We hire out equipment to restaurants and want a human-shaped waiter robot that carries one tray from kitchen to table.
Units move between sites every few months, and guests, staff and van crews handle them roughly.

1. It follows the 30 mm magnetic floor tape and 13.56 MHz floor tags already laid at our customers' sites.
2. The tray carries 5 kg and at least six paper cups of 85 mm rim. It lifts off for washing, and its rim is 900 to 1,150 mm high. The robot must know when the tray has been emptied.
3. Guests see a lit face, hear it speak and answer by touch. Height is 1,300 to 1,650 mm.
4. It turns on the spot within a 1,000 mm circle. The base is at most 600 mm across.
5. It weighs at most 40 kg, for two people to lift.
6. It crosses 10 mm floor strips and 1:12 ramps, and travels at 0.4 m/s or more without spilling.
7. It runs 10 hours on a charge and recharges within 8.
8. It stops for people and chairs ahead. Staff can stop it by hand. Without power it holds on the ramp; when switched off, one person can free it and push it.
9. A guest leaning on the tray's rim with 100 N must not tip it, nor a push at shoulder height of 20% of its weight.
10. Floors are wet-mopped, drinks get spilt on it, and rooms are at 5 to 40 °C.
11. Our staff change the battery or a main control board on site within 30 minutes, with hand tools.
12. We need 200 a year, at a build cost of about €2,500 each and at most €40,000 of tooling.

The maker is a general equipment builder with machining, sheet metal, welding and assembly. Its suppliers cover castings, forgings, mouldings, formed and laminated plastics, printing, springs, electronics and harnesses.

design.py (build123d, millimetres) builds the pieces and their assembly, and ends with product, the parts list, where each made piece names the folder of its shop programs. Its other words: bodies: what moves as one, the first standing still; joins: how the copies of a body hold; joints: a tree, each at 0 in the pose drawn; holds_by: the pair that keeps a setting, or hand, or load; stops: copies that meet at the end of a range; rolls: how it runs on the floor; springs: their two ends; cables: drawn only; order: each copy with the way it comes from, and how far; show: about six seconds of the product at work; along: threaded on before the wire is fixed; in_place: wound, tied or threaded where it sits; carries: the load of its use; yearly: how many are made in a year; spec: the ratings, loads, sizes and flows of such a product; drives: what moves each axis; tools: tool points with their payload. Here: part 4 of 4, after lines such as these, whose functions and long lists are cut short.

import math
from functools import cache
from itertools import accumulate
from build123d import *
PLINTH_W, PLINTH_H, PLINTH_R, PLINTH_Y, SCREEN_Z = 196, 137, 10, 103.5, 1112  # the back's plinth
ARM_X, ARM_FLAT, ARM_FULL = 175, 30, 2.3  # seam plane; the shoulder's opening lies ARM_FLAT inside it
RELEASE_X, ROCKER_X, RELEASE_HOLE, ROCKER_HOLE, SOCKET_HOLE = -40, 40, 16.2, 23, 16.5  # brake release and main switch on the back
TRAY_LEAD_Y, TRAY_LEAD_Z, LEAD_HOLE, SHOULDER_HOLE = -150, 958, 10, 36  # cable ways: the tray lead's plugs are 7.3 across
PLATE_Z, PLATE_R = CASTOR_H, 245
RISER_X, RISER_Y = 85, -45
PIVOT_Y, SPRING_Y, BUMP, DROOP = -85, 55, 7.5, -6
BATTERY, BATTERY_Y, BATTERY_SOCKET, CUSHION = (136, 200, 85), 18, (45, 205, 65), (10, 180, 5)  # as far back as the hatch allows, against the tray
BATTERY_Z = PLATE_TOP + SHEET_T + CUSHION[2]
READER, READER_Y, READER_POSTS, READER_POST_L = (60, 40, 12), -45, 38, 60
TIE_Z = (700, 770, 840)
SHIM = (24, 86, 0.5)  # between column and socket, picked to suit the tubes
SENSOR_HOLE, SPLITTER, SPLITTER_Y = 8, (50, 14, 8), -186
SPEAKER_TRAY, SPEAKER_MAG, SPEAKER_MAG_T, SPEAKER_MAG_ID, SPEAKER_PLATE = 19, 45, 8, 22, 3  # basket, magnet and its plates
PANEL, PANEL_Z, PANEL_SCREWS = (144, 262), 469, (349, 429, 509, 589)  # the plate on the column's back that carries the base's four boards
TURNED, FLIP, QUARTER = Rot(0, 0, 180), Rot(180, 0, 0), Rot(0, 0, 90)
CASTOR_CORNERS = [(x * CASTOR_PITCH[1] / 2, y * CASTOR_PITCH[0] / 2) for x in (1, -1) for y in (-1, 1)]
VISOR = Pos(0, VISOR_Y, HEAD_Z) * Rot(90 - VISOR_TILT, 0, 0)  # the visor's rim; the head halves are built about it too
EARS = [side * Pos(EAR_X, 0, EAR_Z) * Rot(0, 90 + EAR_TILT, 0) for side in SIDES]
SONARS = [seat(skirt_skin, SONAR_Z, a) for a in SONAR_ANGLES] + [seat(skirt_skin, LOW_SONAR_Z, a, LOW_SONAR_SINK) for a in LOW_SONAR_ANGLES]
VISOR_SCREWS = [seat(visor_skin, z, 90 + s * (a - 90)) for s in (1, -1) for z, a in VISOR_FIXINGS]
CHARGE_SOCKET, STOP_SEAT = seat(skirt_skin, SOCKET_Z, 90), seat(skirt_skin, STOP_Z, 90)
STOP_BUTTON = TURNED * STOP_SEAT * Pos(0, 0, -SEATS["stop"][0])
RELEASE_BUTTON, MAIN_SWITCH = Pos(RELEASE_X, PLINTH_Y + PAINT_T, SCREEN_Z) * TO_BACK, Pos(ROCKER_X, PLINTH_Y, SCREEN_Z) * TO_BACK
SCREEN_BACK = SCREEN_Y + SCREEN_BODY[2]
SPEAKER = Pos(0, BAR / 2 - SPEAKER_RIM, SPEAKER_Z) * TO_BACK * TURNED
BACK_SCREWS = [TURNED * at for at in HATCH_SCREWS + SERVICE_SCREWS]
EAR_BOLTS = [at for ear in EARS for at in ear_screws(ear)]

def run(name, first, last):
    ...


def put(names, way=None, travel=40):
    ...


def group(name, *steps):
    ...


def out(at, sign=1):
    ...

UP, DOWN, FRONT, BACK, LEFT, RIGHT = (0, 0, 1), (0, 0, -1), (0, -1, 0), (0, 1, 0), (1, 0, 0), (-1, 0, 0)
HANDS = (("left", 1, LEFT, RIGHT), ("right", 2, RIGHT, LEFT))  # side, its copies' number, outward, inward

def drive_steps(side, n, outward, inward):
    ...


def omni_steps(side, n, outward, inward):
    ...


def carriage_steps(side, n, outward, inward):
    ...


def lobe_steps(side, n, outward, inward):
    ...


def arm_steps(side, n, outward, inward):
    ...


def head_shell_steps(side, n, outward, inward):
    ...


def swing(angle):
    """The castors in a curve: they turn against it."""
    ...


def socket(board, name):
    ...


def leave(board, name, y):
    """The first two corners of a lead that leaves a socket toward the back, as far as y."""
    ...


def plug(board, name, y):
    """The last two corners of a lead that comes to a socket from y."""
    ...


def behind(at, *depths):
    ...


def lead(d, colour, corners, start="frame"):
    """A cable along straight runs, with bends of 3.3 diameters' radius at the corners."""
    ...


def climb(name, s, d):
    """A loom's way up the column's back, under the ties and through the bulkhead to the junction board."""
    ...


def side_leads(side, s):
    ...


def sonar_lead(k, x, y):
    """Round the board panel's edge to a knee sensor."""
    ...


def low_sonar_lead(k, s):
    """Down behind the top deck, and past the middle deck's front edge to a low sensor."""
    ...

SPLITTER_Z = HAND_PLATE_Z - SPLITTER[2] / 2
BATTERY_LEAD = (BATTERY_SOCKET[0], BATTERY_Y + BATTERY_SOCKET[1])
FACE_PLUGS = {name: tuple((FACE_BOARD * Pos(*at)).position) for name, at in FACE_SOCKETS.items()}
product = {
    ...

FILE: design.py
    # Rails:
    #   BAT, 25.6 V, 5.5 A at rated torque and 10.7 A for under a second: from the battery through the 10 A fuse on the power board. The charging socket feeds it with 4 A through a 5 A fuse and two diodes side by side.
    #   +24V, 1 A: from BAT through a 2 A fuse and the main switch; screen, tape sensor, dome lamps and the 5 V converter.
    #   RELEASE, 25.6 V, 0.22 A: from that fuse through the release button, whatever the main switch, to the brakes. It reaches them only while the motors are off their bridges.
    #   COIL, 25.6 V, 55 mA: three relays. The stop button's first contact breaks their feed from +24V and its second their return to ground, so either alone drops all three,
    #     and a short between the two blows the fuse. The return is also shut by a live charger, and while the controller's RUN is low.
    #     The controller reads each contact by itself. It raises RUN after a touch on the screen, with VM charged, and only if both have opened at a trial press since it was switched on.
    #   VM, 25.6 V, 9.4 A at most: charged from COIL through 47 ohm and a 0.1 A PTC, then fed from BAT through the 16 A relay. The controller reads it, and so finds a welded contact or a short.
    #   +5V, 1.3 A: converter on the controller; microcontroller, radio (through 3.3 V), encoders, knee sensors, tag reader, tray sensors, face lamps, voice module.
    # Sheathed leads, pin for pin between boards. No plug fits a socket of another job on its board: VH and XH carry 24 V, PH carries 5 V
    #   each motor with its encoder and brake: VH-8 to its driver (DRV8874, 6 A, limited to 4.6 A). The driver's own relay, dropped, takes the motor off the bridge and the brake off VM
    #   each driver: VH-5 with VM, COIL and RELEASE from the power board (0.75 mm2); PH-8 with drive, current and encoder signals to the controller
    #   to the power board: battery (XT60, 2 x 1.5 mm2), charging socket (VH-2), stop button (XH-4, a lead of its own), skirt lamps (XH-2), controller (XH-7)
    #   to the controller: tape sensor (XH-4), knee sensors (PH-4), tag reader (PH-3)
    #   two looms, VH-6 from the power board and PH-7 from the controller, are tied to the column before the lower shell goes on, and end at the junction board
    #   to the junction board: main switch (VH-2), release button (XH-3), shoulder lamps (XH-2), screen (XH-4), face board (PH-4), tray (PH-2); the speaker plugs into the face board
    #   the arms' leads are laid in before the arms are bonded. The tray's has a plug at each end; it and the four tray sensors meet in the splitter under the hand plate
    "cables": [
        *side_leads("left", 1), *side_leads("right", -1),
        lead(6, "red", [(*BATTERY_LEAD, BATTERY_Z + BATTERY_SOCKET[2]), (*BATTERY_LEAD, 202), (25, 176, 245), (22, 110, 320), *plug("power", "battery", 96)]),
        lead(5, "red", [*behind(TURNED * CHARGE_SOCKET, 14, 26), (0, 140, 249), (0, 100, 320), *plug("power", "charger", 80)]),
        lead(5, "grey", [*leave("controller", "power", 52), *plug("power", "controller", 52)]),
        lead(4, "grey", [*leave("controller", "tape", 68), (66, 68, 470), (66, 68, 270), (RISER_X - 4, RISER_Y - 3, 270), (RISER_X - 4, RISER_Y - 3, 80), (65, -97, 80), (65, -97, 45)]),
        lead(4, "grey", [*leave("controller", "tag reader", 78), (-62, 78, 286), (4 - RISER_X, RISER_Y - 3, 286), (4 - RISER_X, RISER_Y - 3, 78), (-10, -56, 78), (-10, -56, PLATE_Z - READER_POST_L)]),
        sonar_lead(1, 98, 50), sonar_lead(2, 108, 60), sonar_lead(3, -108, 60), sonar_lead(4, -98, 50),
        low_sonar_lead(5, 1), low_sonar_lead(6, -1),
        lead(6, "black", [*leave("power", "power loom", 70), (14, 70, 600), *climb("power loom", 1, 6)]),
        lead(5, "grey", [*leave("controller", "signal loom", 56), (-4, 56, 625), *climb("signal loom", -1, 5)]),
        lead(4, "grey", [*leave("junction", "screen", 50), (-52, 50, 1020), (-52, -42, 1030), (-8, -42, 1078), (-8, SCREEN_BACK, 1078)]),
        lead(5, "grey", [*leave("junction", "head", 68), (54, 62, 1025), (54, -36, 1030), (0, -36, 1085), (0, -36, 1115), (0, -28, 1160), (0, -28, FACE_PLUGS["loom"][2]), FACE_PLUGS["loom"]]),
        lead(3, "black", [tuple((SPEAKER * Pos(-3, -28, -SPEAKER_TRAY - 1.5)).position), (8, -26, FACE_PLUGS["speaker"][2]), (34, -44, FACE_PLUGS["speaker"][2]), FACE_PLUGS["speaker"]]),
        lead(3, "grey", [*leave("junction", "tray", 46), (70, 46, 1005), (70, 0, 1030), (70, 0, 1098), (120, 11, 1112), (136, 11, 1124), (160, 14, 1121), (ARM_X, 21, 1075),
                         (ARM_X, 21, 985), (ARM_X, -25, 955), (ARM_X, TRAY_LEAD_Y, 955), (135, TRAY_LEAD_Y, TRAY_LEAD_Z + 1), (0, -158, SPLITTER_Z), (0, SPLITTER_Y + SPLITTER[1] / 2, SPLITTER_Z)]),
        lead(5, "black", [*leave("junction", "switch", 54), (ROCKER_X, 54, SCREEN_Z), *behind(MAIN_SWITCH, 25)]),
        lead(4, "black", [*leave("junction", "release", 54), (RELEASE_X, 54, SCREEN_Z), *behind(RELEASE_BUTTON, 33)]),
        lead(5, "yellow", [*leave("power", "stop", 92), (socket("power", "stop")[0], 92, 640), *[tuple((STOP_BUTTON * Pos(0, y, -39)).position) for y in (-60, -19)]]),
    ],
    "order": [
        put("Bottom plate-1"), put(run("Plate grommet", 1, 2), UP, 15), put(run("Bump pad", 1, 2), DOWN, 10),
        *[put([f"Castor {part}-{n}" for part in ("plate", "fork", "wheel")], DOWN) for n in (1, 2)],
        # Each fork is swung clear of the nut that is being held
        put(run("Castor bolt", 1, 8), UP), *[{"put": [f"Castor nut-{k + 1}"], "path": [[0, 0, -22], [x / 2, 0, 0], [0, 0, -100]]} for k, (x, y) in enumerate(2 * CASTOR_CORNERS)],
        *[step for hand in HANDS for step in omni_steps(*hand)],
        group("tape sensor", put("Tape bracket-1"), put("Tape sensor-1", FRONT), put(run("Tape sensor screw", 1, 2), BACK)),
        put("@tape sensor", DOWN, 110), put(run("Plate screw", 1, 2), DOWN, 110),
        *[step for hand in HANDS for step in drive_steps(*hand)],
        # The cross bar's screws are tightened with both swing arms clamped to a flat table, which sets pivots and axles in line
        group("carriage", put("Cross bar-1"), *[step for hand in HANDS for step in carriage_steps(*hand)]),
        put("@carriage", DOWN, 130), put(run("Bracket screw", 1, 8), UP),
        put(run("Reader standoff", 1, 2), DOWN, 110), put(run("Reader screw", 1, 2), UP), put("Tag reader-1", DOWN, 50), put(run("Reader screw", 3, 4), DOWN, 50),
        put("Battery cradle-1", UP), put(run("Plate screw", 3, 6), UP, 80), put(run("Battery cushion", 1, 2), UP, 80),
        {"put": ["Battery strap-1"], "in_place": "threaded"}, put(run("Strap washer", 1, 2), BACK, 250), put(run("Strap screw", 1, 2), UP, 20),
        put(run("Pillar", 1, 4), UP, 80), put(run("Pillar screw", 1, 4), DOWN, 110), put(run("Spring", 1, 2), UP, 140),
        group("column", put("Column foot-1"), put("Column-1", UP)),
        group("middle deck", put("Middle deck-1"), put(run("Deck grommet", 1, 2), UP, 20),
              put("@column", UP), put(run("Foot bolt", 1, 4), UP), put(run("Foot nut", 1, 4), DOWN), put(run("Pillar", 5, 8), UP), put(run("Pillar screw", 9, 12), DOWN),
              put(run("Rod washer", 1, 2), DOWN), put(run("Spring rod", 1, 2), DOWN), put(run("Rod screw", 1, 2), UP)),
        put("@middle deck", UP, 160), put(run("Pillar screw", 5, 8), UP),

        *[{"put": [c], "path": [[0, 0, -4], [0, 200, 0]]} for c in run("Droop buffer", 1, 2)], put(run("Buffer washer", 1, 2), BACK, 200), put(run("Rod screw", 3, 4), DOWN, 100),
        put("Angle bracket-5", LEFT, 250), put("Angle bracket-6", RIGHT, 250), put("Column bolt-1", LEFT, 300), put("Column nut-1", RIGHT, 250),
        put("Top deck-1", UP, 820), put(run("Pillar screw", 13, 16), UP), put(run("Bracket screw", 9, 12), UP),
        group("board panel", put("Board panel-1"), put(run("Board standoff", 1, 16), FRONT, 20)),
        put("@board panel", BACK, 200), put(run("Panel screw", 1, len(PANEL_SCREWS)), BACK, 200),
        {"put": run("Cable tie", 1, len(TIE_Z)), "in_place": "tied"},
        *[lobe_steps(*hand) for hand in HANDS],
        group("rear panel", put("Rear panel-1"), *[put(f"Rivet nut-{k + 1}", out(at)) for k, at in enumerate(BACK_SCREWS)],
              put("Charging socket-1", out(TURNED * CHARGE_SOCKET)), put("Socket nut-1", out(TURNED * CHARGE_SOCKET, -1), 280), put(["Hatch seal-1", "Service hatch seal-1"], BACK, 200),
              put(["Stop button body-1", "Stop button head-1"], out(STOP_BUTTON)), put("Stop button nut-1", out(STOP_BUTTON, -1), 130), put("Stop button contacts-1", out(STOP_BUTTON, -1), 130)),
        group("lower shell", put("Front panel-1"), put("@left lobe", BACK, 300), put("@right lobe", BACK, 300), put(["Waist bulkhead-1", "Hip rib-1", "Hip rib-2"], BACK, 120),
              put("@rear panel", BACK, 300), put("Waist collar-1", UP), *[put(f"Knee sensor-{k + 1}", out(at)) for k, at in enumerate(SONARS)]),
        put("@lower shell", UP, 1120), put(run("Cleat washer", 1, 4), DOWN, 110), put(run("Cleat screw", 1, 4), DOWN, 110),
        # Boards and battery go in, and come out again, through their openings
        put(["Power board-1", "Motor driver-1", "Motor driver-2", "Controller board-1"], BACK, 260), put(run("Board screw", 1, 16), BACK, 260),
        put("Battery-1", BACK, 300), put("Socket cap-1", out(TURNED * CHARGE_SOCKET)),
        put(["Hatch-1", "Service hatch-1"], BACK, 200), *[put(f"Hatch screw-{k + 1}", out(at)) for k, at in enumerate(BACK_SCREWS)],
        group("yoke", put("Yoke socket-1"), put("Yoke cap-1", UP), put("Shoulder bar-1", UP), put("Neck post-1", UP)), put("@yoke", UP, 110),
        *[{"put": [f"Yoke shim-{n}"], "path": [[0, 0, -SHIM[1] - 1], [0, way, 0]]} for n, way in ((1, -300), (2, 300))],
        *[step for n, way, other in ((1, FRONT, BACK), (2, BACK, FRONT)) for step in (
            group(f"chest plate {n}", put(f"Chest plate-{n}"), *([put(run("Board standoff", 17, 20), other, 20)] if n == 2 else []),
                  put(run("Long standoff", 4 * n - 3, 4 * n), way), put(run("Standoff screw", 4 * n - 3, 4 * n), other)),
            put(f"@chest plate {n}", way))],
        put(run("Yoke bolt", 1, 2), FRONT, 150), put(run("Yoke nut", 1, 2), BACK, 100), put("Junction board-1", BACK, 100), put(run("Board screw", 17, 20), BACK, 100),
        *[step for hand in HANDS for step in arm_steps(*hand)],
        put("Neck-1", UP, 170), put("Torso front-1", FRONT, 300), put(run("Torso screw", 1, 4), FRONT), put("Screen gasket-1", FRONT), put("Screen-1", FRONT),
        put(run("Screen clip", 1, 2), BACK, 220), put(run("Clip screw", 1, 2), BACK, 220),
        group("torso back", put("Torso back-1"), put(["Brake release body-1", "Brake release button-1"], BACK), put("Brake release nut-1", FRONT, 110),
              put(["Main switch body-1", "Main switch rocker-1"], BACK)),
        put("@torso back", BACK, 130), put(run("Torso screw", 5, 8), BACK),
        put(run("Hand plug", 1, 2), FRONT, 70), put(["Left hand-1", "Right hand-1"], FRONT, 90), put(run("Hand spacer", 1, 4), UP), put("Hand plate-1", UP), put(run("Hand bolt", 1, 4), UP, 60),
        put(run("Tray sensor", 1, 4), UP, 20), put("Tray splitter-1", DOWN, 20),
        group("head frame", put("Head frame-1"), put(run("Clinch nut", 1, 2) + run("Speaker nut", 1, 4), BACK, 20), *[put(f"Ear nut-{k + 1}", out(at, -1), 20) for k, at in enumerate(EAR_BOLTS)],
              put(run("Long standoff", 9, 12), FRONT), put(run("Standoff screw", 9, 12), BACK)),
        *[head_shell_steps(*hand) for hand in HANDS],
        # The ear screws are driven from outside, and the ear caps hide them. Neck bolts, speaker and face board are reached through the face, with the visor off
        group("head", put("@head frame"), put("@left head shell", LEFT, 130), put("@right head shell", RIGHT, 130),
              *[put(f"Ear screw-{k + 1}", out(at)) for k, at in enumerate(EAR_BOLTS)], *[put(f"Ear cap-{k + 1}", out(ear)) for k, ear in enumerate(EARS)]),
        put("@head", UP, 120), put(run("Neck bolt", 1, 2), FRONT, 150),
        put([f"Speaker {part}-1" for part in ("frame", "magnet", "cone", "terminals")], FRONT, 150), put(run("Speaker screw", 1, 4), FRONT, 150),
        put("Face board-1", FRONT), put(run("Face screw", 1, 4), FRONT),
        put("Visor seal-1", out(VISOR), 100), put("Visor-1", out(VISOR), 100),
        *[put(f"Visor {part}-{k + 1}", out(at)) for k, at in enumerate(VISOR_SCREWS) for part in ("washer", "screw")], {"put": ["Bow tie-1"], "in_place": "tied"},
        put("Tray-1", UP), put(run("Cup", 1, 2), UP),
    ],
    "show": [
        {"light": True, "seconds": 0.5},
        {"move": {"roll": 600}, "seconds": 1.5, "steady": True},
        {"move": {"roll": 700, "suspension": BUMP}, "seconds": 0.3, "steady": True},
        {"move": {"roll": 800, "suspension": 0}, "seconds": 0.3, "steady": True},
        {"move": {"roll": 1100, **swing(35)}, "seconds": 0.9, "steady": True},
        {"move": {"roll": 1400, **swing(-35)}, "seconds": 0.9, "steady": True},
        {"move": {"roll": 1700, **swing(0)}, "seconds": 1.6},
    ],
    "spec": {"grams": 33000, "size": [528, None, 1490], "volts": 25.6, "watts": 40, "run_hours": 10, "threshold_mm": 10},
}
